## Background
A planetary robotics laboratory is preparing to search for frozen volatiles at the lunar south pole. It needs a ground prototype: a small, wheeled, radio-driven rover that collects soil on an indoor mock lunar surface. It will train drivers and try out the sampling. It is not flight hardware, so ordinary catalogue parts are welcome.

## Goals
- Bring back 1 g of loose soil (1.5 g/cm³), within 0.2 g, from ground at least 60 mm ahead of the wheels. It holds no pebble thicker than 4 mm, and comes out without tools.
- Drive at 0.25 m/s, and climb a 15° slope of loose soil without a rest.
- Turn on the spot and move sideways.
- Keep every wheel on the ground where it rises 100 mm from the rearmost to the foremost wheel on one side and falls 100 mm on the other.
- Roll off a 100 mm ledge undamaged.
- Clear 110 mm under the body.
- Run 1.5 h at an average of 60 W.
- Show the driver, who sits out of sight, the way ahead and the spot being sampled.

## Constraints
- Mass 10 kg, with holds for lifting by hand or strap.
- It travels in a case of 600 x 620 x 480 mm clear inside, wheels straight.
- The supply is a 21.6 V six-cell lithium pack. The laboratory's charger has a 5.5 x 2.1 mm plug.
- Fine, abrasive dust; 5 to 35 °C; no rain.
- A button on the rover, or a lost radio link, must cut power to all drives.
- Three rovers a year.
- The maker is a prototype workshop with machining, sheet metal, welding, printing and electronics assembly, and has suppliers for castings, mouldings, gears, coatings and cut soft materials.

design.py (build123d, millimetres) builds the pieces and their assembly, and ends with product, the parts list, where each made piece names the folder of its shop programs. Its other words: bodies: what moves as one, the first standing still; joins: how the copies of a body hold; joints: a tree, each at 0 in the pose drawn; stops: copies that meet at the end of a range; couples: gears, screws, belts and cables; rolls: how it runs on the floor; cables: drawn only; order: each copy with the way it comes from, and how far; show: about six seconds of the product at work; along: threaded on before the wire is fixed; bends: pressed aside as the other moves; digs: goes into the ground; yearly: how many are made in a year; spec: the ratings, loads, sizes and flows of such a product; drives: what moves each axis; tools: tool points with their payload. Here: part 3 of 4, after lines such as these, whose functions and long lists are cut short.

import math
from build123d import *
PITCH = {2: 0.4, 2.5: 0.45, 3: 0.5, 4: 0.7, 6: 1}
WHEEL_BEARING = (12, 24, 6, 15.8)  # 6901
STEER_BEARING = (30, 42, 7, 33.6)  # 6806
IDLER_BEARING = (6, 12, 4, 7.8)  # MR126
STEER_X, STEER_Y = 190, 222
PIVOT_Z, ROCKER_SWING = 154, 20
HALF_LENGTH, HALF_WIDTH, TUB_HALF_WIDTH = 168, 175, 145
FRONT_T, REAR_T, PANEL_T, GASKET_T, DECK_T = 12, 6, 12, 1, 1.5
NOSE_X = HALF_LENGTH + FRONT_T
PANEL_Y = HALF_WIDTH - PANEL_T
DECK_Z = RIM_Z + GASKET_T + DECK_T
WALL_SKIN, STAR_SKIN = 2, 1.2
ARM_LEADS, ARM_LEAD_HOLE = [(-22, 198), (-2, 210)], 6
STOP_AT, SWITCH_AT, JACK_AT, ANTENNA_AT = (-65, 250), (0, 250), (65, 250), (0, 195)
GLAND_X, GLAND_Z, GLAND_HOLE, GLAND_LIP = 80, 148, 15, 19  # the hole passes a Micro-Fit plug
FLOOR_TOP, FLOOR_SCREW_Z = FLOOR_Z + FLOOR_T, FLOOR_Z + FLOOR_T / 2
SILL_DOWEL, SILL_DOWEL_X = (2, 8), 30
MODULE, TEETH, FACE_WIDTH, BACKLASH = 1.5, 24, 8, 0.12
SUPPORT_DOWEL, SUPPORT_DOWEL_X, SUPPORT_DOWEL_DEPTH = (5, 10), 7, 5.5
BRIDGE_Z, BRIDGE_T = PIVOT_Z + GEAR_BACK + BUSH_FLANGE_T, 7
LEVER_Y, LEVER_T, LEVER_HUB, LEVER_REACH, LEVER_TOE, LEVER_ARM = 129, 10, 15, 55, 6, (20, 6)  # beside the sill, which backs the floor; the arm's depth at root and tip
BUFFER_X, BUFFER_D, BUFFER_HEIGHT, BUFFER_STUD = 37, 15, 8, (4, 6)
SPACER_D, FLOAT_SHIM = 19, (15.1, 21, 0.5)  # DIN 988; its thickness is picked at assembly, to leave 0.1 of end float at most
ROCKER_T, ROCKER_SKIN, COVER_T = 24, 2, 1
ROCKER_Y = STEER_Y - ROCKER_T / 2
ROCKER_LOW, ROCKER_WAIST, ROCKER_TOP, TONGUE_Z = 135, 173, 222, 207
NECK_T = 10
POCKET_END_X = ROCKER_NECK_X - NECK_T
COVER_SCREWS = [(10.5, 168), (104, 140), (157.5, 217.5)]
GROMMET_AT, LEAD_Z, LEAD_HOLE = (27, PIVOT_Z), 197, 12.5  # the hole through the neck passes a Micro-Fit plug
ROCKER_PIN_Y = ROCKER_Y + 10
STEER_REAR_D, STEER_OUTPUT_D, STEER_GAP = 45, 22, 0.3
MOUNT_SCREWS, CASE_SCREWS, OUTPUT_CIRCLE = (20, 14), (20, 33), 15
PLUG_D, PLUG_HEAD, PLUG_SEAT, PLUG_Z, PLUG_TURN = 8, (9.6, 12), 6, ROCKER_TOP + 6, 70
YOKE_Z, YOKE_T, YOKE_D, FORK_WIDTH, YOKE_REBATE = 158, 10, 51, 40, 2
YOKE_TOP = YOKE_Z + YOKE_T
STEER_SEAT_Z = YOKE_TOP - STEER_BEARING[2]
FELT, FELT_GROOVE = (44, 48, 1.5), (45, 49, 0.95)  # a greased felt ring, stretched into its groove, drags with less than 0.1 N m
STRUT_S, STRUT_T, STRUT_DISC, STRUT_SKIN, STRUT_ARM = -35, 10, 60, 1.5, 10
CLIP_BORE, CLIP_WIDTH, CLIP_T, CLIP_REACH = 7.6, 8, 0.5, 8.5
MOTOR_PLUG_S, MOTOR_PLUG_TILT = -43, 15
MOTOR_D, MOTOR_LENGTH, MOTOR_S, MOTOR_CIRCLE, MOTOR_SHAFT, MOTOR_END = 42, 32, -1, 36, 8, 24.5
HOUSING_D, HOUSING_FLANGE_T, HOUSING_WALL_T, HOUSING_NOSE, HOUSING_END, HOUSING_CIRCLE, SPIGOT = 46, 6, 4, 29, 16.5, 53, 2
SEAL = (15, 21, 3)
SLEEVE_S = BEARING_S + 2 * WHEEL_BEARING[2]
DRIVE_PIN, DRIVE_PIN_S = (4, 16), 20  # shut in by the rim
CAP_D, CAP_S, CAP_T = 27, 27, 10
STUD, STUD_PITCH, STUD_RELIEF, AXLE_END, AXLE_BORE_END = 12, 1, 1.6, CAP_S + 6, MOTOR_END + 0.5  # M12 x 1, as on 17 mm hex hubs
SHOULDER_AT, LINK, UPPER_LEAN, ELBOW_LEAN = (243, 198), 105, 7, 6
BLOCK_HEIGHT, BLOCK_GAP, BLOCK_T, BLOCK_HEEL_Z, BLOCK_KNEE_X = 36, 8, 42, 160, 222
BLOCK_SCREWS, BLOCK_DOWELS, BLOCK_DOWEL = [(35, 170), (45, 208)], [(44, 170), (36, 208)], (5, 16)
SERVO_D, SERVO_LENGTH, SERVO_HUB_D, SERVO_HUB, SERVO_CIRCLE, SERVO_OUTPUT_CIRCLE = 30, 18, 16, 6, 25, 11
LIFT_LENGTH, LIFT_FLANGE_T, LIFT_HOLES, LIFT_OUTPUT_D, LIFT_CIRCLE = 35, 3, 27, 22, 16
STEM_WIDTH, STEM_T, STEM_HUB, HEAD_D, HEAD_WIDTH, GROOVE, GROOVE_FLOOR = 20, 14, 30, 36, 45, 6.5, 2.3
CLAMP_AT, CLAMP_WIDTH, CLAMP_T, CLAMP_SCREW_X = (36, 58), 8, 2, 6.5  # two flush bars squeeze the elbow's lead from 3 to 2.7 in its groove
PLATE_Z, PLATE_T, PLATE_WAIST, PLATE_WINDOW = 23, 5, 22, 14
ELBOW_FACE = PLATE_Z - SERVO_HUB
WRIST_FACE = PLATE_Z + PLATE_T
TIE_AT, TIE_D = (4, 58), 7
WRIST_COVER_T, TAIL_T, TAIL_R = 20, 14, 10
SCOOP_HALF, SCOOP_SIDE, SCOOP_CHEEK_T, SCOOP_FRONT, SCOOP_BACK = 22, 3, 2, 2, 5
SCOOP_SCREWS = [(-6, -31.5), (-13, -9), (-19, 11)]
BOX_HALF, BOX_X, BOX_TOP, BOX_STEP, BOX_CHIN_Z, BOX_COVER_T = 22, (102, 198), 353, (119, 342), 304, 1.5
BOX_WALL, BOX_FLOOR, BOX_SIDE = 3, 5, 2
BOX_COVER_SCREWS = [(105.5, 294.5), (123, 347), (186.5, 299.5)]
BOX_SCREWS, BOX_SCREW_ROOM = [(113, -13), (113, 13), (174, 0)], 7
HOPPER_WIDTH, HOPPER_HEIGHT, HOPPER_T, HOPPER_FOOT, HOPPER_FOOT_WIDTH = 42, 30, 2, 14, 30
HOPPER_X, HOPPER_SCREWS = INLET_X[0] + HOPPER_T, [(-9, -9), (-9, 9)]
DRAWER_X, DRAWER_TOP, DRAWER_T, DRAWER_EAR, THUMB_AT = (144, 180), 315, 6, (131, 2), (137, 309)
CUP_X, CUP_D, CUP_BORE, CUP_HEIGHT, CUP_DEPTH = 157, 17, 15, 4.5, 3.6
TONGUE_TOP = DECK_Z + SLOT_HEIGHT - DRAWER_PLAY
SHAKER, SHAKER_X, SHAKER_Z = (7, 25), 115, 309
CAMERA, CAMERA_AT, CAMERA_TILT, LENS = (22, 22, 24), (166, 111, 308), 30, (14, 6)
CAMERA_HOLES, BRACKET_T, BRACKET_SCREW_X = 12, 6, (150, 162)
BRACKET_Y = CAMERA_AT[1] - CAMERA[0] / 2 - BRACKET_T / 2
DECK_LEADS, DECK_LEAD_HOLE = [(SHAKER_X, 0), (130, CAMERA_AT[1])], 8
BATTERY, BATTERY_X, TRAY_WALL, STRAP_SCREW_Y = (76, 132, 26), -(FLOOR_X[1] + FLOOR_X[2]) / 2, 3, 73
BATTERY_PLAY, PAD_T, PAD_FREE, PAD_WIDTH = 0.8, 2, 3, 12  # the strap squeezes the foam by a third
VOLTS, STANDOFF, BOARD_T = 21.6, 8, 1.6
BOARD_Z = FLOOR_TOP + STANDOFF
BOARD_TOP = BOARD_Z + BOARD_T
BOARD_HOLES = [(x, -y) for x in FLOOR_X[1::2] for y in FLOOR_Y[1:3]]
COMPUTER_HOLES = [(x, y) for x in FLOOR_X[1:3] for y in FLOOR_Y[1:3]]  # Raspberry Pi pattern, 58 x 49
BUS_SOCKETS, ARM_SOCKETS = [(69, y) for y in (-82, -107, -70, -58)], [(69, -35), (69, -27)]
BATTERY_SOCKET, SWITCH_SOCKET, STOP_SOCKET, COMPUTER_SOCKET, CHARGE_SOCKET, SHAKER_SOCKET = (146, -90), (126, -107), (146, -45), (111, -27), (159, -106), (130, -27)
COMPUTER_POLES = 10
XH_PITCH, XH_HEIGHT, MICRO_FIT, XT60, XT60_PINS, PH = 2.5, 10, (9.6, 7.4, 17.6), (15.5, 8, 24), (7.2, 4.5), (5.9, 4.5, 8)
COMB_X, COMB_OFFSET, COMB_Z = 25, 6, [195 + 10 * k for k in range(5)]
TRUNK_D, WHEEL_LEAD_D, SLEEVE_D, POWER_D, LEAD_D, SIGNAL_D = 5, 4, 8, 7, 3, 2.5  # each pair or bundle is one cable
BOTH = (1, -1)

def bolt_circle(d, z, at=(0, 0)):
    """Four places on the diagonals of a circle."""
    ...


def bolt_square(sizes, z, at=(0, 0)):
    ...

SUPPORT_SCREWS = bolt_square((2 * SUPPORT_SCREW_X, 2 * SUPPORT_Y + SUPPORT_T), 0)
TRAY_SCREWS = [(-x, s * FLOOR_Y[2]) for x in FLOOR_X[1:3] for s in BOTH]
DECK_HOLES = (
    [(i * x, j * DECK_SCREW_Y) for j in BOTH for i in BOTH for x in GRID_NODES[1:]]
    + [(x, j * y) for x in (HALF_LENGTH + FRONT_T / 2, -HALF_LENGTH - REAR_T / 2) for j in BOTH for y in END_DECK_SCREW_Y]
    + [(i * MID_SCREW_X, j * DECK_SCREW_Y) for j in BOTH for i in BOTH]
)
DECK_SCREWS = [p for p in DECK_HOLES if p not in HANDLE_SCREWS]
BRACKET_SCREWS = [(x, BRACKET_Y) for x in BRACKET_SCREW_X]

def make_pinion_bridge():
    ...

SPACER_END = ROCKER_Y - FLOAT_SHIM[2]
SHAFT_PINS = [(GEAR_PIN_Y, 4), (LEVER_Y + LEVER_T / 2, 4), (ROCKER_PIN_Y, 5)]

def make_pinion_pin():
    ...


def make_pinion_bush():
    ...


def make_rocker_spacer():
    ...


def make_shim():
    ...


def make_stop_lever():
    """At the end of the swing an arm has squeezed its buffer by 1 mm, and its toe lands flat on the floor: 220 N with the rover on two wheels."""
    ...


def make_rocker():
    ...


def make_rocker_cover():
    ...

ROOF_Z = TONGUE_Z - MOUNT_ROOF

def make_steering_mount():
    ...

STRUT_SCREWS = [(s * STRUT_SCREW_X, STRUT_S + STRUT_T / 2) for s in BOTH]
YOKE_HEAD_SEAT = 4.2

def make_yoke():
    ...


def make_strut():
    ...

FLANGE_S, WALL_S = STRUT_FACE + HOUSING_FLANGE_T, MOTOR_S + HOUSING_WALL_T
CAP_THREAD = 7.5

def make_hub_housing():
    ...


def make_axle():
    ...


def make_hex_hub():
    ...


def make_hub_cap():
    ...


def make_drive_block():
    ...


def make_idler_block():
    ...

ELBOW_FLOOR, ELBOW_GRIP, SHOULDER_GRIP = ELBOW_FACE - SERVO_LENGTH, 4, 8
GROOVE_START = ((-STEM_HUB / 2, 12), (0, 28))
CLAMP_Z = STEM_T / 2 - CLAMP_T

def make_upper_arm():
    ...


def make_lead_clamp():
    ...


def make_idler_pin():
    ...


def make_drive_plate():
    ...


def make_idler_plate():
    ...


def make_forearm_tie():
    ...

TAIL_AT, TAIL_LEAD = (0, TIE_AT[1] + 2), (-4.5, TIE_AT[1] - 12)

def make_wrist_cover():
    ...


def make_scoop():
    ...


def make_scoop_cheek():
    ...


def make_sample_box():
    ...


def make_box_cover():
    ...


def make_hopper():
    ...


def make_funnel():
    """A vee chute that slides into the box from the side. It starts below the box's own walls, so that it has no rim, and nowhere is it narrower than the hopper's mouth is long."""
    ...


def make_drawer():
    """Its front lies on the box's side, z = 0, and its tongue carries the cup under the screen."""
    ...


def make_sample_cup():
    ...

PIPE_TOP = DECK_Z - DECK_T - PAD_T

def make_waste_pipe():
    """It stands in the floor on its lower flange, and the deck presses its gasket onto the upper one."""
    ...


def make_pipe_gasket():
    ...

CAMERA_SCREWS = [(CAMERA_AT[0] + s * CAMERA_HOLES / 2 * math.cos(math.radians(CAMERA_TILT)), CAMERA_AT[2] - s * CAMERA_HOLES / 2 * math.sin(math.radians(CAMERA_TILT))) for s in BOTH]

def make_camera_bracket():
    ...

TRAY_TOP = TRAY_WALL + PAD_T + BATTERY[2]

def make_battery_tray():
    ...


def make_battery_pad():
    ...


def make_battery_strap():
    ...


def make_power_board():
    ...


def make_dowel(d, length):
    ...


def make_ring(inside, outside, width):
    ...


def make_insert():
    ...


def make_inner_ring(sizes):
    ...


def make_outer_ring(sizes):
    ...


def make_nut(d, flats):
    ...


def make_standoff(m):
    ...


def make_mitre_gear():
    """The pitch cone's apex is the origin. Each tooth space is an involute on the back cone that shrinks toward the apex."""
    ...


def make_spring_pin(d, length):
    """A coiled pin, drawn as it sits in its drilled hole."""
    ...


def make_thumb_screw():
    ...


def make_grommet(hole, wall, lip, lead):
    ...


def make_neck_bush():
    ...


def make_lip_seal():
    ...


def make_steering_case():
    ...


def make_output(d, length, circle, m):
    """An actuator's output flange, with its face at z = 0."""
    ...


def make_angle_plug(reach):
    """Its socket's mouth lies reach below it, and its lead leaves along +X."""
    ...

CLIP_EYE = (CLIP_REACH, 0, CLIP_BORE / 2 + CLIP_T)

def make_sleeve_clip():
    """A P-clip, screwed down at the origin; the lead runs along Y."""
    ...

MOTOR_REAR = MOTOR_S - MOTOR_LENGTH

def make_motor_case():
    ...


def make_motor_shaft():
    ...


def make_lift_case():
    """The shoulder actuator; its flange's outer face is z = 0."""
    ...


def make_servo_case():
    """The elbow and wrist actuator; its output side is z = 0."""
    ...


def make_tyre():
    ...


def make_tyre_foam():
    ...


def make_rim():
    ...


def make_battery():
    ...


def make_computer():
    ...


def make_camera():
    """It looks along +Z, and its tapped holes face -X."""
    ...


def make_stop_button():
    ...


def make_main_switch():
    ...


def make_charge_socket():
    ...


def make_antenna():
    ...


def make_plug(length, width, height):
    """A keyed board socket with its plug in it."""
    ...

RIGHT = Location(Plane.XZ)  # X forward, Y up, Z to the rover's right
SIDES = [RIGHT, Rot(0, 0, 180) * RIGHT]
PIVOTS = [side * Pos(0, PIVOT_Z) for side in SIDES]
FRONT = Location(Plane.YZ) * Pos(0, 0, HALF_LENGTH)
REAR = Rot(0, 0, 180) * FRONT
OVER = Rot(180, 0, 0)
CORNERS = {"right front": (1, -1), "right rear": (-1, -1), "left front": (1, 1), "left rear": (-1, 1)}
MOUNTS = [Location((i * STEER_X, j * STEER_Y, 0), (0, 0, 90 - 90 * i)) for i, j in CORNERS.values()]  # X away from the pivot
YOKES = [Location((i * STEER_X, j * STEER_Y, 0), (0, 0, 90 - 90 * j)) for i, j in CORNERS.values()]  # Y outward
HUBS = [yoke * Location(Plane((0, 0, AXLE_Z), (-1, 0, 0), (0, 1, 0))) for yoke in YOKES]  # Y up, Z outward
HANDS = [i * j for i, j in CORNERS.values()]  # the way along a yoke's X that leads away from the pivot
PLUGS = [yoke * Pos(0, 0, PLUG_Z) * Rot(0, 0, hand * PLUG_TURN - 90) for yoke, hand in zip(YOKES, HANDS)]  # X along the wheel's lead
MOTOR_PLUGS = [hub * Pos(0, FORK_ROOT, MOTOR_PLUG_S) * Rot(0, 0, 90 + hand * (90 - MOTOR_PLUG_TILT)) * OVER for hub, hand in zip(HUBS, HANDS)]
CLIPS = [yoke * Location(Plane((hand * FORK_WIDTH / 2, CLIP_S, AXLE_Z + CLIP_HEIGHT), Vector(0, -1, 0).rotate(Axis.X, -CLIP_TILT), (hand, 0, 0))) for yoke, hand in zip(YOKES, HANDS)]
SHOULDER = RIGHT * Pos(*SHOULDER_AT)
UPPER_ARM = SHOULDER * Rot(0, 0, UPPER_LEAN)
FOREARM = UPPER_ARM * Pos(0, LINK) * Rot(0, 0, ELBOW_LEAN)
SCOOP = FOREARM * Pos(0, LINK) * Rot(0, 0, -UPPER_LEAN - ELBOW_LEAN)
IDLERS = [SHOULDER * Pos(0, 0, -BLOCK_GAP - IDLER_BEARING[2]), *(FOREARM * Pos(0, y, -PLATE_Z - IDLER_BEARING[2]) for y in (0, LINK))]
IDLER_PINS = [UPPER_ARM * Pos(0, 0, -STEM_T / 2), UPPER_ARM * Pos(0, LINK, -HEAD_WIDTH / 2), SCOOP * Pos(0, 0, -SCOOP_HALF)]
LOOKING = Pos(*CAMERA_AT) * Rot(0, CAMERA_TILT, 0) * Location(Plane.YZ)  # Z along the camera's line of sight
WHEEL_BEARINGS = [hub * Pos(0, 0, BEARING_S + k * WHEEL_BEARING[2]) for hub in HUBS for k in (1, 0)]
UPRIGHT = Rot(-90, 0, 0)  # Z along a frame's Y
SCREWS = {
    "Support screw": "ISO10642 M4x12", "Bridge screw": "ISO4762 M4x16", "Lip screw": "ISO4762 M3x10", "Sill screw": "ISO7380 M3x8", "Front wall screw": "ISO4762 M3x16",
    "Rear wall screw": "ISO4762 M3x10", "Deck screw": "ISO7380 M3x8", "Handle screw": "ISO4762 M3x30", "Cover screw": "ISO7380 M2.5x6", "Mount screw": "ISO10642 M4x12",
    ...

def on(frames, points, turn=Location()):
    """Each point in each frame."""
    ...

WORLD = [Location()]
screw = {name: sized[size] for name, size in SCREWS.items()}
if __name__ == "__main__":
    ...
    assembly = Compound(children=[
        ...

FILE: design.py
        *(on(PIVOTS, [(0, 0, LEVER_Y)]) * make_stop_lever()),  # Stop lever
        *(PIVOTS * make_shim()),  # Shim
        *([*on(PIVOTS, [(0, 0, 0)], Rot(0, 0, 180 / TEETH)), Pos(0, 0, PIVOT_Z)] * make_mitre_gear()),  # Mitre gear
        *(on(PIVOTS, [(0, -12, z) for z, _ in SHAFT_PINS[:2]], UPRIGHT) * make_spring_pin(4, 24)),  # Cross pin
        Location((0, 0, PIVOT_Z)) * make_pinion_bush(),  # Pinion bush-1
        Location((0, 0, PIVOT_Z)) * make_pinion_pin(),  # Pinion pin-1
        Location((0, 0, BRIDGE_Z)) * make_pinion_bridge(),  # Pinion bridge-1
        *(on([Pos(0, 0, BRIDGE_Z + BRIDGE_T)], SUPPORT_SCREWS) * screw["Bridge screw"]),  # Bridge screw

        *(PIVOTS * make_rocker_spacer()),  # Rocker spacer
        *(on(PIVOTS, [(0, 0, SPACER_END)]) * make_ring(*FLOAT_SHIM)),  # Float shim
        *(on(SIDES, [(0, 0, ROCKER_Y)]) * make_rocker()),  # Rocker
        *(on(SIDES, [(0, PIVOT_Z - 16, ROCKER_PIN_Y)], UPRIGHT) * make_spring_pin(5, 32)),  # Rocker pin
        *(on(SIDES, [(0, 0, ROCKER_Y - COVER_T)]) * make_rocker_cover()),  # Rocker cover
        *(on(SIDES, [(s * GROMMET_AT[0], GROMMET_AT[1], ROCKER_Y - COVER_T) for s in BOTH]) * make_grommet(GLAND_HOLE, COVER_T, GLAND_LIP, TRUNK_D)),  # Grommet
        *(on(MOUNTS, [(POCKET_END_X - STEER_X, 0, LEAD_Z)], Rot(0, 90, 0)) * make_neck_bush()),  # Neck bush
        *(on(SIDES, [(s * x, z, ROCKER_Y - COVER_T) for s in BOTH for x, z in COVER_SCREWS], OVER) * screw["Cover screw"]),  # Cover screw

        *(MOUNTS * make_steering_mount()),  # Steering mount
        *(on(MOUNTS, bolt_square(MOUNT_SCREWS, ROOF_Z), OVER) * screw["Mount screw"]),  # Mount screw
        *(MOUNTS * make_steering_case()),  # Steering case
        *(on(MOUNTS, bolt_square(CASE_SCREWS, TONGUE_Z)) * screw["Case screw"]),  # Case screw
        *(PLUGS * make_angle_plug(PLUG_Z - ROOF_Z)),  # Wheel plug
        *(on(YOKES, [(0, 0, STEER_SEAT_Z)], OVER) * make_output(STEER_OUTPUT_D, STEER_BEARING[2] + 2, OUTPUT_CIRCLE, 3)),  # Steering output
        *(on(YOKES, [(0, 0, STEER_SEAT_Z)]) * make_inner_ring(STEER_BEARING)),  # Steering bearing inner
        *(on(YOKES, [(0, 0, STEER_SEAT_Z)]) * make_outer_ring(STEER_BEARING)),  # Steering bearing outer
        *(on(YOKES, [(0, 0, YOKE_TOP - FELT_GROOVE[2])]) * make_ring(*FELT)),  # Steering seal
        *(on(YOKES, [(0, 0, YOKE_Z)]) * make_yoke()),  # Yoke
        *(on(YOKES, bolt_circle(OUTPUT_CIRCLE, YOKE_Z), OVER) * screw["Yoke screw"]),  # Yoke screw
        *(on(HUBS, [(0, 0, STRUT_S)]) * make_strut()),  # Strut
        *(on(YOKES, [(*p, YOKE_TOP - YOKE_HEAD_SEAT) for p in STRUT_SCREWS]) * screw["Strut screw"]),  # Strut screw
        *(CLIPS * make_sleeve_clip()),  # Sleeve clip
        *(on(CLIPS, [(0, 0, 2 * CLIP_T)]) * screw["Clip screw"]),  # Clip screw

        *(HUBS * make_hub_housing()),  # Hub housing
        *(on(HUBS, bolt_circle(HOUSING_CIRCLE, FLANGE_S)) * screw["Housing screw"]),  # Housing screw
        *(HUBS * make_motor_case()),  # Motor case
        *(HUBS * make_motor_shaft()),  # Motor shaft
        *(MOTOR_PLUGS * make_angle_plug(MOTOR_REAR - MOTOR_PLUG_S)),  # Motor plug
        *(on(HUBS, bolt_circle(MOTOR_CIRCLE, WALL_S)) * screw["Motor screw"]),  # Motor screw
        *(WHEEL_BEARINGS * make_outer_ring(WHEEL_BEARING)),  # Wheel bearing outer
        *(WHEEL_BEARINGS * make_inner_ring(WHEEL_BEARING)),  # Wheel bearing inner
        *(on(HUBS, [(0, 0, HOUSING_END - SEAL[2])]) * make_lip_seal()),  # Lip seal
        *(HUBS * make_axle()),  # Axle
        *(HUBS * make_hex_hub()),  # Hex hub
        *(on(HUBS, [(0, -DRIVE_PIN[1] / 2, DRIVE_PIN_S)], UPRIGHT) * make_spring_pin(*DRIVE_PIN)),  # Drive pin
        *(HUBS * make_rim()),  # Rim
        *(HUBS * make_tyre_foam()),  # Tyre foam
        *(HUBS * make_tyre()),  # Tyre
        *(HUBS * make_hub_cap()),  # Hub cap

        *(on([FRONT], [(*p, FRONT_T - WALL_SKIN) for p in ARM_LEADS]) * make_grommet(ARM_LEAD_HOLE, WALL_SKIN, ARM_LEAD_HOLE + 1.8, LEAD_D)),  # Arm grommet
        RIGHT * Pos(0, 0, BLOCK_GAP) * make_drive_block(),  # Drive block-1
        RIGHT * Pos(0, 0, -BLOCK_GAP) * make_idler_block(),  # Idler block-1
        *(on([FRONT], [(s * y, z, 0) for s in (-1, 1) for y, z in BLOCK_SCREWS], OVER) * screw["Block screw"]),  # Block screw
        *(on([FRONT], [(s * y, z, FRONT_T - BLOCK_DOWEL[1] / 2) for s in (-1, 1) for y, z in BLOCK_DOWELS]) * make_dowel(*BLOCK_DOWEL)),  # Block dowel
        SHOULDER * Pos(0, 0, BLOCK_GAP) * make_lift_case(),  # Lift case-1
        *(on([SHOULDER], bolt_square((LIFT_HOLES, LIFT_HOLES), BLOCK_GAP), OVER) * screw["Lift screw"]),  # Lift screw
        UPPER_ARM * Pos(0, 0, STEM_T / 2) * OVER * make_output(LIFT_OUTPUT_D, 9, LIFT_CIRCLE, 2.5),  # Lift output-1
        UPPER_ARM * make_upper_arm(),  # Upper arm-1
        *(on([UPPER_ARM], [(0, y, CLAMP_Z) for y in CLAMP_AT]) * make_lead_clamp()),  # Lead clamp
        *(on([UPPER_ARM], [(s * CLAMP_SCREW_X, y, STEM_T / 2) for s in BOTH for y in CLAMP_AT]) * screw["Clamp screw"]),  # Clamp screw
        *(on([UPPER_ARM], bolt_circle(LIFT_CIRCLE, STEM_T / 2 - SHOULDER_GRIP), OVER) * screw["Shoulder screw"]),  # Shoulder screw
        *([UPPER_ARM * Pos(0, LINK, ELBOW_FACE), FOREARM * Pos(0, LINK, WRIST_FACE) * Rot(0, 180, 0)] * make_servo_case()),  # Servo case
        *([FOREARM * Pos(0, 0, PLATE_Z), SCOOP * Pos(0, 0, SCOOP_HALF) * OVER] * make_output(SERVO_HUB_D, SERVO_HUB + 4, SERVO_OUTPUT_CIRCLE, 2.5)),  # Servo output
        *(on([UPPER_ARM], bolt_circle(SERVO_CIRCLE, ELBOW_FLOOR - ELBOW_GRIP, (0, LINK)), OVER) * screw["Elbow case screw"]),  # Elbow case screw
        *(IDLERS * make_outer_ring(IDLER_BEARING)),  # Idler bearing outer
        *(IDLERS * make_inner_ring(IDLER_BEARING)),  # Idler bearing inner
        *(IDLER_PINS * make_idler_pin()),  # Idler pin
        FOREARM * Pos(0, 0, PLATE_Z) * make_drive_plate(),  # Drive plate-1
        FOREARM * Pos(0, 0, -WRIST_FACE) * make_idler_plate(),  # Idler plate-1
        *([*on([FOREARM], bolt_circle(SERVO_OUTPUT_CIRCLE, WRIST_FACE)), *on([FOREARM], bolt_circle(SERVO_CIRCLE, PLATE_Z, (0, LINK)), OVER)] * screw["Plate screw"]),  # Plate screw
        FOREARM * Pos(*TIE_AT) * make_forearm_tie(),  # Forearm tie-1
        FOREARM * Pos(*TIE_AT, -WRIST_FACE) * OVER * screw["Tie screw"],  # Tie screw-1
        FOREARM * Pos(0, 0, WRIST_FACE) * make_wrist_cover(),  # Wrist cover-1
        FOREARM * Pos(*TIE_AT, WRIST_FACE + TAIL_T - 6) * screw["Tail screw"],  # Tail screw-1
        SCOOP * make_scoop(),  # Scoop-1
        *(on([SCOOP], bolt_circle(SERVO_OUTPUT_CIRCLE, SCOOP_HALF - SCOOP_SIDE), OVER) * screw["Scoop screw"]),  # Scoop screw
        SCOOP * Pos(0, 0, -SCOOP_HALF) * make_scoop_cheek(),  # Scoop cheek-1
        *(on([SCOOP], [(*p, -SCOOP_HALF) for p in SCOOP_SCREWS], OVER) * screw["Cheek screw"]),  # Cheek screw

        RIGHT * make_sample_box(),  # Sample box-1
        Location() * make_funnel(),  # Funnel-1
        RIGHT * Pos(0, 0, -BOX_HALF) * make_box_cover(),  # Box cover-1
        *(on([RIGHT], [(*p, -BOX_HALF) for p in BOX_COVER_SCREWS], OVER) * screw["Box cover screw"]),  # Box cover screw
        Location((HOPPER_X, 0, BOX_TOP)) * make_hopper(),  # Hopper-1
        *([*on(WORLD, [(*p, DECK_Z - DECK_T) for p in BOX_SCREWS], OVER), *on([Pos(HOPPER_X, 0, BOX_TOP + HOPPER_T)], HOPPER_SCREWS)] * screw["Box screw"]),  # Box screw
        Location((SHAKER_X, 0, SHAKER_Z)) * make_dowel(*SHAKER),  # Shaker-1
        RIGHT * Pos(*THUMB_AT, BOX_HALF - BOX_SIDE) * make_insert(),  # Funnel insert-1
        RIGHT * Pos(0, 0, BOX_HALF) * make_drawer(),  # Drawer-1
        RIGHT * Pos(*THUMB_AT, BOX_HALF + DRAWER_EAR[1]) * make_thumb_screw(),  # Thumb screw-1

        Location((CUP_X, 0, TONGUE_TOP)) * make_sample_cup(),  # Sample cup-1
        Location() * make_waste_pipe(),  # Waste pipe-1
        Location((0, 0, PIPE_TOP)) * make_pipe_gasket(),  # Pipe gasket-1
        *(on([Pos(0, 0, DECK_Z - DECK_T)], DECK_LEADS) * make_grommet(DECK_LEAD_HOLE, DECK_T, DECK_LEAD_HOLE + 2, SIGNAL_D)),  # Deck grommet

        Location((BATTERY_X, 0, FLOOR_TOP)) * make_battery_tray(),  # Battery tray-1
        *(on([Pos(0, 0, FLOOR_TOP + TRAY_WALL)], TRAY_SCREWS) * screw["Tray screw"]),  # Tray screw
        *(on(WORLD, [(BATTERY_X, s * STRAP_SCREW_Y, FLOOR_TOP + TRAY_TOP) for s in BOTH]) * make_insert()),  # Tray insert
        Location((BATTERY_X, 0, FLOOR_TOP + TRAY_WALL)) * make_battery_pad(),  # Battery pad-1
        Location((BATTERY_X, 0, FLOOR_TOP + TRAY_WALL + PAD_T)) * make_battery(),  # Battery-1
        Location((BATTERY_X, 0, FLOOR_TOP + TRAY_TOP)) * make_battery_strap(),  # Battery strap-1
        *(on(WORLD, [(BATTERY_X, s * STRAP_SCREW_Y, FLOOR_TOP + TRAY_TOP + DECK_T) for s in BOTH]) * screw["Strap screw"]),  # Strap screw
        *(on([Pos(0, 0, FLOOR_TOP)], BOARD_HOLES) * make_standoff(3)),  # Board standoff
        Location((0, 0, BOARD_Z)) * make_power_board(),  # Power board-1
        *(on([Pos(0, 0, BOARD_TOP)], BUS_SOCKETS, Rot(0, 0, -90)) * make_plug(*MICRO_FIT)),  # Bus plug
        *(on([Pos(0, 0, BOARD_TOP)], ARM_SOCKETS) * make_plug(5 * XH_PITCH, 5.8, XH_HEIGHT)),  # Arm plug
        Location((*COMPUTER_SOCKET, BOARD_TOP)) * make_plug((COMPUTER_POLES + 1) * XH_PITCH, 5.8, XH_HEIGHT),  # Computer plug-1
        Location((*STOP_SOCKET, BOARD_TOP)) * make_plug(3 * XH_PITCH, 5.8, XH_HEIGHT),  # Stop plug-1
        Location((*CHARGE_SOCKET, BOARD_TOP), (0, 0, 90)) * make_plug(4 * XH_PITCH, 5.8, XH_HEIGHT),  # Charge plug-1
        Location((*SHAKER_SOCKET, BOARD_TOP)) * make_plug(*PH),  # Shaker plug-1
        Location((*SWITCH_SOCKET, BOARD_TOP)) * make_plug(*XT60),  # Switch plug-1
        Location((*BATTERY_SOCKET, BOARD_TOP), (0, 0, 90)) * make_plug(*XT60),  # Battery plug-1
        *(on([Pos(0, 0, BOARD_TOP)], BOARD_HOLES) * screw["Board screw"]),  # Board screw
        *(on([Pos(0, 0, FLOOR_TOP)], COMPUTER_HOLES) * make_standoff(2.5)),  # Computer standoff
        Location((0, 0, BOARD_Z)) * make_computer(),  # Computer-1
        *(on([Pos(0, 0, BOARD_TOP)], COMPUTER_HOLES) * screw["Computer screw"]),  # Computer screw
        RIGHT * Pos(0, 0, -BRACKET_Y) * make_camera_bracket(),  # Camera bracket-1
        *(on([Pos(0, 0, DECK_Z - DECK_T)], BRACKET_SCREWS, OVER) * screw["Bracket screw"]),  # Bracket screw
        LOOKING * make_camera(),  # Camera-1
        *(on([RIGHT], [(*p, BRACKET_T / 2 - BRACKET_Y) for p in CAMERA_SCREWS]) * screw["Camera screw"]),  # Camera screw
        REAR * Pos(*STOP_AT, REAR_T) * make_stop_button(),  # Stop button-1
        REAR * Pos(*STOP_AT, REAR_T - WALL_SKIN) * OVER * make_nut(16, 24),  # Stop button nut-1
        REAR * Pos(*SWITCH_AT, REAR_T - WALL_SKIN) * make_main_switch(),  # Main switch-1
        REAR * Pos(*SWITCH_AT, REAR_T) * make_nut(12, 18),  # Main switch nut-1
        REAR * Pos(*JACK_AT, REAR_T) * make_charge_socket(),  # Charge socket-1
        REAR * Pos(*JACK_AT, REAR_T - WALL_SKIN) * OVER * make_nut(8, 13),  # Charge socket nut-1
        REAR * Pos(*ANTENNA_AT, REAR_T) * make_antenna(),  # Antenna-1
        REAR * Pos(*ANTENNA_AT, REAR_T - WALL_SKIN) * OVER * make_nut(6, 10),  # Antenna nut-1
    ])

# ---------------------------------------------------------------- Product
def copy(name, k=0):
    return f"{name}-{k + 1}"


def copies(name, count, k=0):
    """The k-th set of count copies."""
    return [copy(name, k * count + i) for i in range(count)]


def made(material="aluminium 6061-T6", finish="aluminium", **more):
    return {"material": material, "finish": finish, **more}


def bought(name, finish, grams, **more):
    return {"bought": name, "finish": finish, "grams": grams, **more}


def threads(m, points, depth, male=False, pitch=None):
    """Threads that run from each point down by depth."""
    return [{"male": male, "d": m, "pitch": pitch or PITCH[m], "from": [x, y, z], "to": [x, y, z - depth]} for x, y, z in points]


def put(what, way=None, travel=40, **more):
    step = {"put": [what] if isinstance(what, str) else what, **more}
    return {**step, "from": list(way), "travel": travel} if way else step


def group(name, *steps):
    return {"group": name, "steps": list(steps)}


def bearing(name, k):
    return [copy(f"{name} bearing outer", k), copy(f"{name} bearing inner", k)]


def spot(frame, *point):
    return [round(v, 2) for v in (frame * Pos(*point)).position]


def heading(frame, *way):
    return [round(v, 3) for v in (frame * Pos(*way)).position - frame.position]


def station(body, frame, point, way):
    return [[body, spot(frame, *point), heading(frame, *Vector(way).normalized())]]


def laid(body, frame, radius, *corners):
    """The stations of a cable that is laid from corner to corner and bent round each."""
    corners = [Vector(c) for c in corners]
    ways = [(b - a).normalized() for a, b in zip(corners, corners[1:])]
    stations = [(corners[0], ways[0])]
    for corner, before, after in zip(corners[1:], ways, ways[1:]):
        leg = radius * math.tan(math.radians(before.get_angle(after)) / 2)
        stations += [(corner - before * leg, before), (corner + after * leg, after)]
    stations.append((corners[-1], ways[-1]))
    spread = [here for before, here in zip([None, *stations], stations) if not before or (here[0] - before[0]).dot(here[1]) > 0.5]
    return [s for point, way in spread for s in station(body, frame, point, way)]


def cable(d, *runs, finish="black rubber"):
    return {"d": d, "finish": finish, "through": [s for run in runs for s in run]}


def wire(d, *corners, **more):
    """A cable inside the body."""
    return cable(d, laid("body", Location(), 4 * d, *corners), **more)


X, Y, Z, BACK, RIGHTWARD, BELOW = (1, 0, 0), (0, 1, 0), (0, 0, 1), (-1, 0, 0), (0, -1, 0), (0, 0, -1)
ROCKERS = ["right rocker", "left rocker"]
SHEET, STAINLESS = made("aluminium 5052-H32"), made("stainless steel 303", "stainless steel")
STEERING = "planetary steering actuator 50 x 41, 24 V 20 W, 36:1, 2.5 N m, with absolute encoder, CAN driver and a 5 A lead of 0.9 m"
GEARMOTOR = "flat brushless gear motor 42 x 32, 24 V 15 W, 100:1, 1 N m, 8 mm shaft with cross hole, with encoder and CAN driver"
LIFT = "geared servo actuator 30 x 35, 24 V 8 W, 2 N m, with absolute encoder and CAN driver"
SERVO = "geared servo actuator 30 x 18, 24 V 4 W, 0.6 N m, with absolute encoder and CAN driver"
WHEEL = "glued hobby off-road wheel 150 x 70 with 17 mm hex"
IDLER = "sealed ball bearing MR126 6 x 12 x 4"
THIN_BEARING = "sealed ball bearing 6806 30 x 42 x 7"
SHAFT_BEARING = "sealed ball bearing 6902-2RS 15 x 28 x 7"
ORIGIN = [(0, 0, 0)]

MADE = {
    **{name: made() for name in (
        "Floor", "Sill", "Side panel", "Front wall", "Rear wall", "Handle", "Bearing support", "Stop lever", "Pinion bridge", "Rocker spacer", "Rocker", "Steering mount", "Yoke", "Strut",
        "Hub housing", "Drive block", "Idler block", "Upper arm", "Drive plate", "Idler plate", "Forearm tie", "Wrist cover", "Scoop", "Scoop cheek", "Sample box", "Drawer", "Camera bracket")},
    **{name: SHEET for name in ("Deck", "Rocker cover", "Box cover", "Hopper", "Battery strap", "Lead clamp")},
    "Rocker shaft": STAINLESS,
    "Pinion pin": made("steel C45", "blackened steel"),
    "Shim": made("phosphor bronze", "bronze"),
    "Hex hub": made(finish="dark grey anodised aluminium"),
    "Axle": {**STAINLESS, "threads": threads(STUD, [(0, 0, AXLE_END)], AXLE_END - CAP_S, True, STUD_PITCH)},
    "Hub cap": made(threads=threads(STUD, [(0, 0, CAP_S + CAP_THREAD)], CAP_THREAD, False, STUD_PITCH)),
    "Sample cup": STAINLESS,
    "Idler pin": STAINLESS,
    "Pinion bush": made("phosphor bronze", "bronze"),
    **{name: made("foam", "black rubber") for name in ("Deck gasket", "Pipe gasket", "Battery pad")},
    **{name: made("PA12", "light grey plastic") for name in ("Funnel", "Waste pipe")},
    "Battery tray": made("PA12", "dark grey plastic"),
    "Power board": made("FR4", "green plastic"),
}
BOUGHT = {
    **{name: {"bought": size, "finish": "stainless steel"} for name, size in SCREWS.items()},
    "Pivot bearing outer": bought(SHAFT_BEARING, "steel", 11),
    "Pivot bearing inner": bought(SHAFT_BEARING, "steel", 6),
    **{f"Wheel bearing {ring}": {"bought": "BEARING 6901"} for ring in ("outer", "inner")},
    "Steering bearing outer": bought(THIN_BEARING, "steel", 15),
    "Steering bearing inner": bought(THIN_BEARING, "steel", 9),
    "Idler bearing outer": bought(IDLER, "steel", 1.1),
    "Idler bearing inner": bought(IDLER, "steel", 0.6),
    "Cross pin": bought("coiled spring pin ISO 8750 4 x 24", "blackened steel", 1.5, material="spring steel"),
    "Rocker pin": bought("coiled spring pin ISO 8750 5 x 32", "blackened steel", 3.2, material="spring steel"),
    "Drive pin": bought("coiled spring pin ISO 8750 {} x {}".format(*DRIVE_PIN), "blackened steel", 1, material="spring steel"),
    **{name: {"bought": "ISO2338 {}x{}".format(*sizes)} for name, sizes in (("Sill dowel", SILL_DOWEL), ("Support dowel", SUPPORT_DOWEL), ("Block dowel", BLOCK_DOWEL))},
    "Float shim": bought("shim ring DIN 988 15 x 21 x 0.5", "steel", 0.7, material="spring steel"),
    "Steering seal": bought("greased felt ring 44 x 48 x 1.5", "light grey felt", 0.2, material="felt"),
    **{name: {"bought": "INSERT M3x4"} for name in ("Tray insert", "Funnel insert")},
    "Thumb screw": bought("knurled thumb screw DIN 464 M3 x 8", "stainless steel", 3.7, threads=threads(3, ORIGIN, 8, True)),
    **{name: bought("split strain-relief grommet for a 15 mm hole in a 1 mm wall, grips 5 mm", "black rubber", 1.2, material="rubber EPDM") for name in ("Gland", "Grommet")},
    "Neck bush": bought("split rubber cable bush 12.5 x 10 with a flange, grips 5 mm", "black rubber", 1.5, material="rubber EPDM"),
    "Deck grommet": bought("split strain-relief grommet for an 8 mm hole in a 1.5 mm wall, grips 2.5 mm", "black rubber", 0.3, material="rubber EPDM"),
    "Cable comb": bought("self-adhesive five-way cable holder, for leads to 7 mm", "black plastic", 4, material="PA6"),
    "Deck spacer": bought("spacer ring 3.2 x 4.5 x 1", "stainless steel", 0.06, material="stainless steel 304"),
    "Lip seal": bought("shaft seal 15 x 21 x 3", "black rubber", 1, material="rubber NBR"),
    "Buffer": bought("rubber buffer 15 x 8 with M4 stud", "black rubber", 4, material="rubber NR", threads=threads(BUFFER_STUD[0], ORIGIN, BUFFER_STUD[1], True)),
    "Arm grommet": bought("split strain-relief grommet for a 6 mm hole in a 2 mm wall, grips 3 mm", "black rubber", 0.2, material="rubber EPDM"),
    "Mitre gear": bought("case-hardened mitre bevel gear, module 1.5, 24 teeth, bore 15, with pin hole", "blackened steel", 72, material="case-hardening steel 16MnCr5"),
    "Steering case": bought(STEERING, "black paint", 175, threads=threads(3, bolt_square(CASE_SCREWS, ROOF_Z), 6)),
    "Steering output": bought(STEERING, "steel", 25, threads=threads(3, bolt_circle(OUTPUT_CIRCLE, 0), 6)),
    "Motor case": bought(GEARMOTOR, "black paint", 150, threads=threads(3, bolt_circle(MOTOR_CIRCLE, MOTOR_S), 6)),
    "Motor shaft": bought(GEARMOTOR, "steel", 13),
    "Lift case": bought(LIFT, "aluminium", 85),
    "Lift output": bought(LIFT, "steel", 15, threads=threads(2.5, bolt_circle(LIFT_CIRCLE, 0), 6)),
    "Servo case": bought(SERVO, "aluminium", 38, threads=threads(2.5, bolt_circle(SERVO_CIRCLE, 0), 6) + threads(2.5, bolt_circle(SERVO_CIRCLE, -SERVO_LENGTH), -6)),
    "Servo output": bought(SERVO, "steel", 7, threads=threads(2.5, bolt_circle(SERVO_OUTPUT_CIRCLE, 0), 6)),
    "Wheel plug": bought("long right-angle snap-in plug 8 mm, 4 poles, 4 A", "black plastic", 6),
    "Motor plug": bought("sealed right-angle snap-in plug 8 mm, 4 poles, 4 A", "black plastic", 4),
    "Sleeve clip": bought("stainless P-clip 8 wide for an 8 mm cable", "stainless steel", 1.3, material="stainless steel 304"),
    "Bus plug": bought("Micro-Fit 3.0 socket and plug, 4 poles, 6.5 A", "black plastic", 2),
    **{f"{name} plug": bought(f"JST XH socket and plug, {poles} poles, 3 A", "white plastic", poles / 5) for name, poles in (("Arm", 4), ("Computer", COMPUTER_POLES), ("Stop", 2), ("Charge", 3))},
    "Shaker plug": bought("JST PH socket and plug, 2 poles, 2 A", "white plastic", 0.3),
    "Switch plug": bought("XT60 female socket and male plug, 2 poles, 30 A", "black plastic", 7),
    "Battery plug": bought("XT60 male socket and female plug, 2 poles, 30 A", "yellow plastic", 7),
    "Rim": bought(WHEEL, "#101010 plastic", 75, material="PA6"),
    "Tyre foam": bought(WHEEL, "grey plastic", 15, material="foam"),
    "Tyre": bought(WHEEL, "black rubber", 150, material="rubber NR"),
    "Battery": bought("lithium-ion battery pack 6S 21.6 V 5 Ah 30 A, with protection board and thermistor", "blue plastic", 480),
    "Computer": bought("single-board computer 5 V 8 W with Wi-Fi, CAN port, inertial sensor and heat sink", "green plastic", 70),
    "Camera": bought("sealed board camera 22 x 22 x 24 with a lens of 120 x 90 degrees, 5 V 1 W", "black paint", 22,
                     threads=[{"male": False, "d": 3, "pitch": PITCH[3], "from": [-CAMERA[0] / 2, 0, z], "to": [5 - CAMERA[0] / 2, 0, z]} for z in (-CAMERA_HOLES / 2, CAMERA_HOLES / 2)]),
    "Shaker": bought("encapsulated vibration motor 7 x 25, 5 V 0.4 W", "steel", 3),
    "Stop button": bought("emergency stop button 16 mm, 24 V 3 A, latching", "red plastic", 22, threads=threads(16, ORIGIN, 13, True, 1)),
    "Main switch": bought("toggle switch 12 mm, 24 V 30 A", "steel", 25, threads=threads(12, [(0, 0, 11)], 11, True, 1)),
    "Charge socket": {"bought": "JACK 5.5x2.1"},
    "Antenna": bought("stub antenna 2.4 GHz with bulkhead mount", "black plastic", 6, threads=threads(6, ORIGIN, 9, True, 0.75)),
    # These four nuts are the fine-pitch ones that come with their parts
    **{f"{name} nut": {"bought": f"ISO4035 {size}"} for name, size in (("Stop button", "M16x1"), ("Main switch", "M12x1"), ("Charge socket", "M8x1"), ("Antenna", "M6x0.75"))},
    **{name: bought(f"hexagon standoff M{m} x 8, male and female", "brass", 1.5, threads=threads(m, ORIGIN, 5, True) + threads(m, [(0, 0, STANDOFF)], 6))
       for name, m in (("Board standoff", 3), ("Computer standoff", 2.5))},
}

# Every screw, and each hub cap, is set with medium thread lock, which the joins don't list
bodies = {"body": ["Floor-1"], "pinion": ["Mitre gear-3", "Pinion bush-1"]}
joints, drives, joins, stops, bends, cables, order = [], [], [], [], [], [], []

# Rockers and differential
joins += [[dowel, "Floor-1", "press"] for dowel in copies("Support dowel", 4) + copies("Sill dowel", 4)]
order += [put("Floor-1"), put(copies("Buffer", 4) + copies("Support dowel", 4), Z), put(copies("Sill dowel", 2), RIGHTWARD), put(copies("Sill dowel", 2, 1), Y)]
for k, (name, j) in enumerate(zip(ROCKERS, (-1, 1))):
    out, inward, shaft = (0, j, 0), (0, -j, 0), copy("Rocker shaft", k)
    gear, lever, support, sill, cover = (copy(n, k) for n in ("Mitre gear", "Stop lever", "Bearing support", "Sill", "Rocker cover"))
    gear_pin, lever_pin = copies("Cross pin", 2, k)
    bodies[name] = [shaft, gear, lever, cover, gear_pin, lever_pin, *copies("Pivot bearing inner", 2, k), *copies("Grommet", 2, k), *copies("Cover screw", 6, k),
                    *(copy(n, k) for n in ("Rocker", "Rocker spacer", "Rocker pin", "Shim", "Float shim"))]
    joints.append({"name": name, "type": "hinge", "on": "body", "moves": name, "at": [0, j * PANEL_Y, PIVOT_Z], "axis": Y, "range": [-ROCKER_SWING, ROCKER_SWING],
                   "holds_by": "load"})  # uneven ground swings it
    stops += [{"joint": name, "at": i * ROCKER_SWING, "between": [lever, "Floor-1"]} for i in BOTH]
    bends += [[copy("Buffer", i + 1 - k), lever] for i in (0, 2)]
    joins += [[a, b, "press"] for a, b in zip(copies("Pivot bearing outer", 2, k), (support, sill))]
    joins += [[ring, shaft, "press"] for ring in copies("Pivot bearing inner", 2, k)]  # a push fit on the h6 shaft, located by shim and spacer
    joins += [[pin, part, "press"] for pin, hub in ((gear_pin, gear), (lever_pin, lever), (copy("Rocker pin", k), copy("Rocker", k))) for part in (hub, shaft)]  # the pin press grips the hub, and spares the bearings
    joins += [[grommet, wall, "snap"] for kind, wall in (("Grommet", cover), ("Gland", sill)) for grommet in copies(kind, 2, k)]
    joins += [[comb, copy("Side panel", k), "glue"] for comb in copies("Cable comb", 2, k)]
    order += [
        group(f"{name} support", put(support), put(bearing("Pivot", 2 * k), inward)),
        put(f"@{name} support", Z), put([copy("Support screw", i + 1 - k) for i in (0, 2)], BELOW),
        group(f"{name} shaft", put(shaft), put(lever, out, 110), put(lever_pin, Z)),
        put(f"@{name} shaft", out, 150),
        put(copy("Shim", k), path=[[0, -j * 24, 0], [0, 0, 60]]), put(gear, path=[[0, -j * 19, 0], [0, 0, 60]]), put(gear_pin, Z),
        group(f"{name} side", put(sill), put(bearing("Pivot", 2 * k + 1), out), put(copy("Side panel", k), out), put(copies("Lip screw", 4, k), inward), put(copies("Cable comb", 2, k), inward)),
        put(f"@{name} side", out, 100), put(copies("Sill screw", 4, k), out),
    ]
joints.append({"name": "pinion", "type": "hinge", "on": "body", "moves": "pinion", "at": [0, 0, PIVOT_Z], "axis": Z})  # it has no stop of its own, and swings as far as the rockers
joins += [["Pinion bush-1", "Mitre gear-3", "glue"]]  # retaining compound
order += [
    group("pinion", put("Mitre gear-3"), put("Pinion bush-1", Z)),
    put("Pinion pin-1", Z, 80), put("@pinion", Z, 60), put("Pinion bridge-1", Z), put(copies("Bridge screw", 4), Z),
]

# Electrics
BOARD_PLUGS = [*copies("Bus plug", len(BUS_SOCKETS)), *copies("Arm plug", len(ARM_SOCKETS)), *(f"{name} plug-1" for name in ("Computer", "Stop", "Charge", "Shaker", "Switch", "Battery"))]
joins += [[insert, "Battery tray-1", "press"] for insert in copies("Tray insert", 2)]  # knurled, and melted in
joins += [[plug, "Power board-1", "solder"] for plug in BOARD_PLUGS]  # only the socket is soldered, and the plug pulls out
order += [
    group("board", put("Power board-1"), put(BOARD_PLUGS, Z)),
    group("tray", put("Battery tray-1"), put(copies("Tray insert", 2), Z)),
    put("@tray", Z, 180), put(copies("Tray screw", 4), Z), put("Battery pad-1", Z, 180), put("Battery-1", Z, 180), put("Battery strap-1", Z), put(copies("Strap screw", 2), Z),
    put(copies("Board standoff", 4) + copies("Computer standoff", 4), Z),
    put("@board", Z, 180), put(copies("Board screw", 4), Z), put("Computer-1", Z, 180), put(copies("Computer screw", 4), Z),
    group("rear", put("Rear wall-1"), put(["Stop button-1", "Charge socket-1", "Antenna-1"], BACK), put("Main switch-1", X),
          put(["Stop button nut-1", "Charge socket nut-1", "Antenna nut-1"], X), put("Main switch nut-1", BACK)),
    put("@rear", BACK, 60), put(copies("Rear wall screw", 8), BACK),
]

# Arm
bodies["upper arm"] = ["Upper arm-1", "Lift output-1", "Servo case-1", *copies("Shoulder screw", 4), *copies("Elbow case screw", 4), *copies("Idler pin", 2), *copies("Idler bearing inner", 2),
                       *copies("Lead clamp", 2), *copies("Clamp screw", 4)]
bodies["forearm"] = ["Drive plate-1", "Idler plate-1", "Servo output-1", "Servo case-2", "Forearm tie-1", "Tie screw-1", "Wrist cover-1", "Tail screw-1", *copies("Plate screw", 8),
                     "Idler bearing outer-2", "Idler bearing outer-3"]
bodies["scoop"] = ["Scoop-1", "Scoop cheek-1", "Servo output-2", "Idler pin-3", "Idler bearing inner-3", *copies("Scoop screw", 4), *copies("Cheek screw", 3)]
joints += [
    {"name": "shoulder", "type": "hinge", "on": "body", "moves": "upper arm", "at": spot(SHOULDER, 0, 0), "axis": Y, "range": [0, 160]},
    {"name": "elbow", "type": "hinge", "on": "upper arm", "moves": "forearm", "at": spot(FOREARM, 0, 0), "axis": Y, "range": [-45, 90], "after": {"shoulder": 60}},
    {"name": "wrist", "type": "hinge", "on": "forearm", "moves": "scoop", "at": spot(SCOOP, 0, 0), "axis": Y, "range": [-170, 10], "after": {"shoulder": 60}},
]
drives += [
    {"joint": "shoulder", "by": ["Lift case-1", "Lift output-1"], "rated": 2, "peak": 3, "speed": 30},
    {"joint": "elbow", "by": ["Servo case-1", "Servo output-1"], "rated": 0.6, "peak": 1, "speed": 60},
    {"joint": "wrist", "by": ["Servo case-2", "Servo output-2"], "rated": 0.6, "peak": 1, "speed": 60},
]
joins += [[grommet, "Front wall-1", "snap"] for grommet in copies("Arm grommet", 2)]
for k, (holder, carrier) in enumerate((("Idler block-1", "Upper arm-1"), ("Idler plate-1", "Upper arm-1"), ("Idler plate-1", "Scoop cheek-1"))):
    joins += [[copy("Idler bearing outer", k), holder, "press"], [copy("Idler pin", k), carrier, "press"]]
joins += [[dowel, block, "press"] for k, block in enumerate(("Drive block-1", "Idler block-1")) for dowel in copies("Block dowel", 2, k)]
order += [
    group("scoop cheek", put("Scoop cheek-1"), put("Idler pin-3", Y)),
    group("forearm", put("Drive plate-1"), put(["Servo case-2", "Servo output-2"], RIGHTWARD), put(copies("Plate screw", 4, 1), Y), put("Scoop-1", Y), put(copies("Scoop screw", 4), Y, 60),
          put("@scoop cheek", Y), put(copies("Cheek screw", 3), Y), put("Wrist cover-1", RIGHTWARD), put("Forearm tie-1", Y), put("Tail screw-1", RIGHTWARD)),
    group("idler plate", put("Idler plate-1"), put(bearing("Idler", 1), RIGHTWARD), put(bearing("Idler", 2), RIGHTWARD)),
    group("arm", put("Upper arm-1"), put(copies("Idler pin", 2), Y), put(["Servo case-1", "Servo output-1"], RIGHTWARD), put(copies("Elbow case screw", 4), Y),
          put("@forearm", RIGHTWARD, 80), put(copies("Plate screw", 4), RIGHTWARD), put("@idler plate", Y), put("Tie screw-1", Y)),
    group("idler block", put("Idler block-1"), put(bearing("Idler", 0), RIGHTWARD), put(copies("Block dowel", 2, 1), BACK)),
    group("shoulder", put("Drive block-1"), put(copies("Block dowel", 2), BACK), put(["Lift case-1", "Lift output-1"], Y, 50), put(copies("Lift screw", 4), Y), put("@arm", Y),
          put(copies("Shoulder screw", 4), Y), put("@idler block", Y)),
    group("front", put("Front wall-1"), put("@shoulder", X), put(copies("Block screw", 4), BACK), put(copies("Arm grommet", 2), BACK),
          put(copies("Lead clamp", 2), RIGHTWARD), put(copies("Clamp screw", 4), RIGHTWARD)),
    put("@front", X, 60), put(copies("Front wall screw", 8), X),
]

# Corners
for k, (corner, (i, j)) in enumerate(CORNERS.items()):
    out, inward, rocker, steer, wheel = (0, j, 0), (0, -j, 0), ROCKERS[k // 2], f"{corner} steering", f"{corner} wheel"
    c = {name: copy(name, k) for name in (*MADE, *BOUGHT)}
    tyre = [c["Rim"], c["Tyre foam"], c["Tyre"]]
    bodies[rocker] += [c["Steering mount"], c["Steering case"], c["Wheel plug"], c["Neck bush"], c["Steering bearing inner"], *copies("Mount screw", 4, k), *copies("Case screw", 4, k)]
    bodies[steer] = [c["Yoke"], c["Steering output"], c["Steering bearing outer"], c["Steering seal"], c["Strut"], c["Hub housing"], c["Motor case"], c["Lip seal"], c["Motor plug"], c["Sleeve clip"], c["Clip screw"],
                     *copies("Wheel bearing outer", 2, k), *copies("Yoke screw", 4, k), *copies("Strut screw", 2, k), *copies("Housing screw", 4, k), *copies("Motor screw", 4, k)]
    bodies[wheel] = [c["Axle"], c["Motor shaft"], c["Hex hub"], c["Drive pin"], c["Hub cap"], *tyre, *copies("Wheel bearing inner", 2, k)]
    joints += [
        {"name": steer, "type": "hinge", "on": rocker, "moves": steer, "at": spot(YOKES[k], 0, 0, YOKE_TOP), "axis": Z, "range": [-90, 90]},
        {"name": wheel, "type": "hinge", "on": steer, "moves": wheel, "at": spot(HUBS[k], 0, 0, SLEEVE_S), "axis": Y},
    ]
    drives += [
        {"joint": steer, "by": [c["Steering case"], c["Steering output"]], "rated": 2.5, "peak": 4, "speed": 120},
        {"joint": wheel, "by": [c["Motor case"], c["Motor shaft"]], "rated": 1, "peak": 3, "speed": 228},
    ]
    joins += [[part, c["Axle"], "press"] for part in (*copies("Wheel bearing inner", 2, k), c["Drive pin"])] + [[c["Drive pin"], c["Motor shaft"], "press"]]
    joins += [[c["Lip seal"], c["Hub housing"], "press"], [c["Steering bearing outer"], c["Yoke"], "press"], [c["Neck bush"], copy("Rocker", k // 2), "press"]]
    joins += [[c["Steering bearing inner"], c["Steering case"], "press"]]  # a push fit against the case's shoulder
    joins += [[c["Wheel plug"], c["Steering case"], "press"], [c["Motor plug"], c["Motor case"], "press"]]  # each latches in its socket
    order += [
        group(f"{corner} hub", put(c["Hub housing"]), put(c["Lip seal"], out), put(bearing("Wheel", 2 * k), inward, 50), put(bearing("Wheel", 2 * k + 1), inward, 50), put(c["Axle"], inward, 70),
              put([c["Motor case"], c["Motor shaft"]], inward, 60), put(copies("Motor screw", 4, k), out), put(c["Hex hub"], out), put(c["Drive pin"], Z),
              put(c["Strut"], inward), put(copies("Housing screw", 4, k), out)),
        group(corner, put(c["Yoke"]), put(bearing("Steering", k), Z), put(c["Steering seal"], Z), put([c["Steering case"], c["Steering output"]], Z), put(copies("Yoke screw", 4, k), BELOW),
              put(f"@{corner} hub", BELOW), put(copies("Strut screw", 2, k), Z, 50), put(c["Motor plug"], inward), put(c["Sleeve clip"], (i, 0, 0)), put(c["Clip screw"], (i, 0, 0))),
    ]
for k, (name, j) in enumerate(zip(ROCKERS, (-1, 1))):
    out, inward = (0, j, 0), (0, -j, 0)
    order += [
        # The trunks' plugs are passed through neck, cover and sill, and the trunks laid into the open rocker; the split bushes and grommets go on after them.
        group(name, put(copy("Rocker", k)), put(copies("Steering mount", 2, k), BELOW), put(copies("Mount screw", 8, k), BELOW),
              *(put(f"@{corner}", BELOW) for corner in list(CORNERS)[2 * k:2 * k + 2]), put(copies("Case screw", 8, k), Z), put(copies("Wheel plug", 2, k), Z),
              *(put(bush, path=[[-i * (NECK_T + 1), 0, 0], [0, -j * ROCKER_T, 0]]) for bush, i in zip(copies("Neck bush", 2, k), BOTH)),
              put(copy("Rocker cover", k), inward), put(copies("Cover screw", 6, k), inward), put(copies("Grommet", 2, k), inward)),
        put(copy("Rocker spacer", k), out, 80), put(copy("Float shim", k), out), put(f"@{name}", out, 60), put(copy("Rocker pin", k), BELOW), put(copies("Gland", 2, k), out, 20),
    ]

# Deck, sample path and wheels
joins += [[grommet, "Deck-1", "snap"] for grommet in copies("Deck grommet", 2)]
joins += [["Shaker-1", "Funnel-1", "glue"], ["Pipe gasket-1", "Waste pipe-1", "glue"], ["Funnel insert-1", "Funnel-1", "press"]]
order += [
    group("funnel", put("Funnel-1"), put("Funnel insert-1", RIGHTWARD), put("Shaker-1", Z)),
    group("box", put("Sample box-1"), put("@funnel", Y, 50), put("Box cover-1", Y), put(copies("Box cover screw", 3), Y), put("Hopper-1", Z), put(["Box screw-4", "Box screw-5"], Z)),
    group("deck", put("Deck-1"), put(copies("Deck grommet", 2), Z), put("Camera bracket-1", Z), put(copies("Bracket screw", 2), BELOW), put("Camera-1", Y), put(copies("Camera screw", 2), RIGHTWARD),
          put("@box", Z), put(copies("Box screw", 3), BELOW)),
    put("Waste pipe-1", path=[[0, 0, 12], [-40, 0, 15], [0, 0, 170]]), put("Pipe gasket-1", Z),
    put("Deck gasket-1", Z), put(copies("Deck spacer", len(DECK_HOLES)), Z),
    put("@deck", path=[[0, 0, 5], [-60, 0, 0], [0, 0, 150]]), put(copies("Deck screw", len(DECK_SCREWS)), Z), put(copies("Handle", 2), Z), put(copies("Handle screw", 4), Z, 60),
    group("drawer", put("Drawer-1"), put("Sample cup-1", Z)),
    put("@drawer", RIGHTWARD), put("Thumb screw-1", RIGHTWARD),  # the sample comes out the same way, without a tool
]
for k, (_, j) in enumerate(CORNERS.values()):
    order += [put([copy(name, k) for name in ("Rim", "Tyre foam", "Tyre")], (0, j, 0), 80), put(copy("Hub cap", k), (0, j, 0))]

# Rails
#   Battery, 21.6 V (18 to 25.2), 30 A: 2.5 mm2 and XT60 plugs to the power board, its 25 A fuse and the main switch. The charge socket feeds it through a 3 A fuse and a diode.
#   Drive rail, 7 A rated, 19 A with every drive at its peak on a flat battery: through two 30 A relays in series. A third, of 6 A, charges the drivers through a fusible resistor before the second closes.
#     The stop button breaks all three coils, so two open contacts lie in every path from the battery. The computer reads the button, the rail and the link between the two relays,
#     so it finds any one welded contact, and closes the relays again only on a new command.
#     Dropped out, the relays short the rail through 2.2 ohms, by two separate ways: the motors brake through their drivers' diodes, and the rover only creeps on a slope.
#   5 V, 2 A: converter on the power board, for the shaker, the computer and through it the camera.
#   12 V, 0.5 A: a second converter, for the relays' coils by way of the stop button. Both converters lie behind one 2 A fuse and an electrolytic capacitor that damps the battery's leads.
# Each actuator holds its driver and its encoder, and takes the drive rail and CAN on four cores:
#   a corner, 4.3 A at its peak: 5 A fuse, 6.5 A plug, a trunk of 0.5 mm2 to the steering actuator, and on from it the wheel's lead (2.5 A);
#   the arm, 0.75 A a lead at its peak: 1.5 A fuses and cores of 0.14 mm2; one lead to the shoulder; one to the elbow, and on from it to the wrist.
#   The arm's leads are threaded from inside by their 4.5 mm plugs.
PLUG_TOP, BUS_TOP, XT60_TOP, PORT_TOP, BATTERY_TOP = *(BOARD_TOP + h for h in (XH_HEIGHT, MICRO_FIT[2], XT60[2], 8)), FLOOR_TOP + TRAY_TOP
COMB_Y, TRUNK_DROP_Y, ROCKER_RISE_X, BATTERY_LEAD, REAR_TURN_X = PANEL_Y - COMB_OFFSET, 123, (98, 140), (BATTERY_X - 24, -40), -110  # the battery's lead leaves the pack behind its strap
# Each wheel's lead arches from its plug round the rocker's tip, away from the body, to the clip on the fork: 142 free, enough for 90 degrees each way at bends of 3.5 diameters.
# All four corners have this loop, since one that lay along a side panel could not follow the steering
WHEEL_LOOP = [((45, -6, 219), (0.75, 0.05, -0.66)), ((44, -8, 167), (-0.6, -0.33, -0.73))]
SHOULDER_LOOP = [((191, 200), BELOW), ((191, 176), BELOW), ((201, 166), X), ((211, 176), Z)]  # 108 long, of which the arm takes up 93 as it goes down
GREY, RED = "light grey rubber", "red rubber"


def combed(j, way):
    """Aft along a side panel, through one way of its two combs, well outside the gears and above the stop levers."""
    return [(s * (COMB_X + 22), j * COMB_Y, COMB_Z[way]) for s in BOTH]


# Between sill and rocker each trunk lies in a free S of 30 mm radius, gripped at both ends. It is 90 long, and its ends are 81 to 84 apart over the whole swing.
for k, ((corner, (i, j)), plug) in enumerate(zip(CORNERS.items(), BUS_SOCKETS)):
    rocker, steer, height = ROCKERS[k // 2], f"{corner} steering", COMB_Z[0 if j < 0 or i < 0 else 1]
    along = [(GLAND_X - 22, -10, height)] * (j > 0) + combed(j, 0) * (i < 0)
    to_gland = [(i * GLAND_X, j * y, z) for y, z in ((TRUNK_DROP_Y, height), (TRUNK_DROP_Y, GLAND_Z), (TUB_HALF_WIDTH + 2, GLAND_Z))]
    slack = station("body", Location(), (i * (GLAND_X + GROMMET_AT[0]) / 2, j * (TUB_HALF_WIDTH + ROCKER_Y) / 2, (GLAND_Z + PIVOT_Z) / 2), (-i, 0.15 * j, 0.1))
    in_rocker = [(GROMMET_AT[0], ROCKER_Y - 3, PIVOT_Z), (GROMMET_AT[0], STEER_Y + 5, PIVOT_Z), (ROCKER_RISE_X[0], STEER_Y + 2, PIVOT_Z), (ROCKER_RISE_X[1], STEER_Y, LEAD_Z),
                 (STEER_X - STEER_REAR_D / 2 + 2, STEER_Y, LEAD_Z)]
    hand = HANDS[k]
    loop = [station(rocker, PLUGS[k], (PLUG_HEAD[1] / 2, 0, 0), X),
            *(station(body, YOKES[k], (hand * x, y, z), (hand * u, v, w)) for body, ((x, y, z), (u, v, w)) in zip((rocker, steer), WHEEL_LOOP)),
            *(station(steer, CLIPS[k], Vector(CLIP_EYE) - Vector(0, s * hand * CLIP_WIDTH / 2), (0, hand, 0)) for s in BOTH)]
    cables += [
        cable(TRUNK_D, laid("body", Location(), 16, (*plug, BUS_TOP), (*plug, height), *along, *to_gland), slack, laid(rocker, Location(), 16, *[(i * x, j * y, z) for x, y, z in in_rocker])),
        cable(SLEEVE_D, *loop),
        cable(WHEEL_LEAD_D, *loop, station(steer, MOTOR_PLUGS[k], (PLUG_HEAD[1] / 2, 0, 0), BACK)),
    ]

# The arm's leads. The elbow's is gripped in the wall and on the stem, and only the loop between them moves
(shoulder_y, shoulder_z), (elbow_y, elbow_z) = ARM_LEADS
in_groove, elbow_port, wrist_port, port_r = (GROOVE_FLOOR + CLAMP_Z) / 2, ELBOW_FACE - SERVO_LENGTH / 2, WRIST_FACE + SERVO_LENGTH / 2, SERVO_D / 2 - 1
cables += [
    wire(LEAD_D, (*ARM_SOCKETS[0], PLUG_TOP), (*ARM_SOCKETS[0], shoulder_z), (HALF_LENGTH - 28, shoulder_y - 3, shoulder_z), (HALF_LENGTH, shoulder_y, shoulder_z), (SHOULDER_AT[0] - port_r, shoulder_y, shoulder_z), finish=GREY),
    cable(LEAD_D, laid("body", Location(), 10, (*ARM_SOCKETS[1], PLUG_TOP), (*ARM_SOCKETS[1], elbow_z), *((HALF_LENGTH - 1.5, y, elbow_z) for y in (ARM_SOCKETS[1][1], elbow_y)), (NOSE_X + 1, elbow_y, elbow_z)),
          *[station("body", Location(), (x, elbow_y, z), way) for (x, z), way in SHOULDER_LOOP],
          laid("upper arm", UPPER_ARM, 12, *[(*p, in_groove) for p in (*GROOVE_START, (0, CLAMP_AT[-1] + CLAMP_WIDTH))], (0, LINK - 22, elbow_port), (0, LINK - port_r, elbow_port)), finish=GREY),
    cable(LEAD_D, station("upper arm", UPPER_ARM, (-port_r, LINK, elbow_port), BACK), station("upper arm", UPPER_ARM, (-26.5, LINK + 12, elbow_port - 3), (0, 0.8, -0.6)),
          station("forearm", FOREARM, (-16, 26, -11), (0.7, 0.7, -0.2)), laid("forearm", FOREARM, 10, (-5, 36, 2), (TAIL_LEAD[0], 41, wrist_port), (0, LINK - port_r, wrist_port)), finish=GREY),
]

# Battery, switches, computer, camera and shaker
def aft(d, socket, top, way, *corners, **more):
    """From a socket on the power board along the right side panel."""
    return cable(d, laid("body", Location(), 3 * d, (*socket, top), (*socket, COMB_Z[way]), *combed(-1, way), *corners), **more)


def coiled(axis, low):
    """The turns of a coiled cord, upward from the near side of its axis."""
    turns = [Pos(*axis, low + COIL_PITCH * n / 4) * Rot(0, 0, -90 * n) for n in range(round(4 * COIL_TURNS) + 1)]
    return [s for turn in turns for s in station("body", turn, (0, -COIL_R, 0), (-math.tau * COIL_R, 0, COIL_PITCH))]


def deck_cord(socket, coil, *corners, **more):
    """From a socket through its coil to a grommet in the deck, and on."""
    return cable(SIGNAL_D, station("body", Location(), socket, Z), coiled(*coil), laid("body", Location(), 4 * SIGNAL_D, *corners), **more)
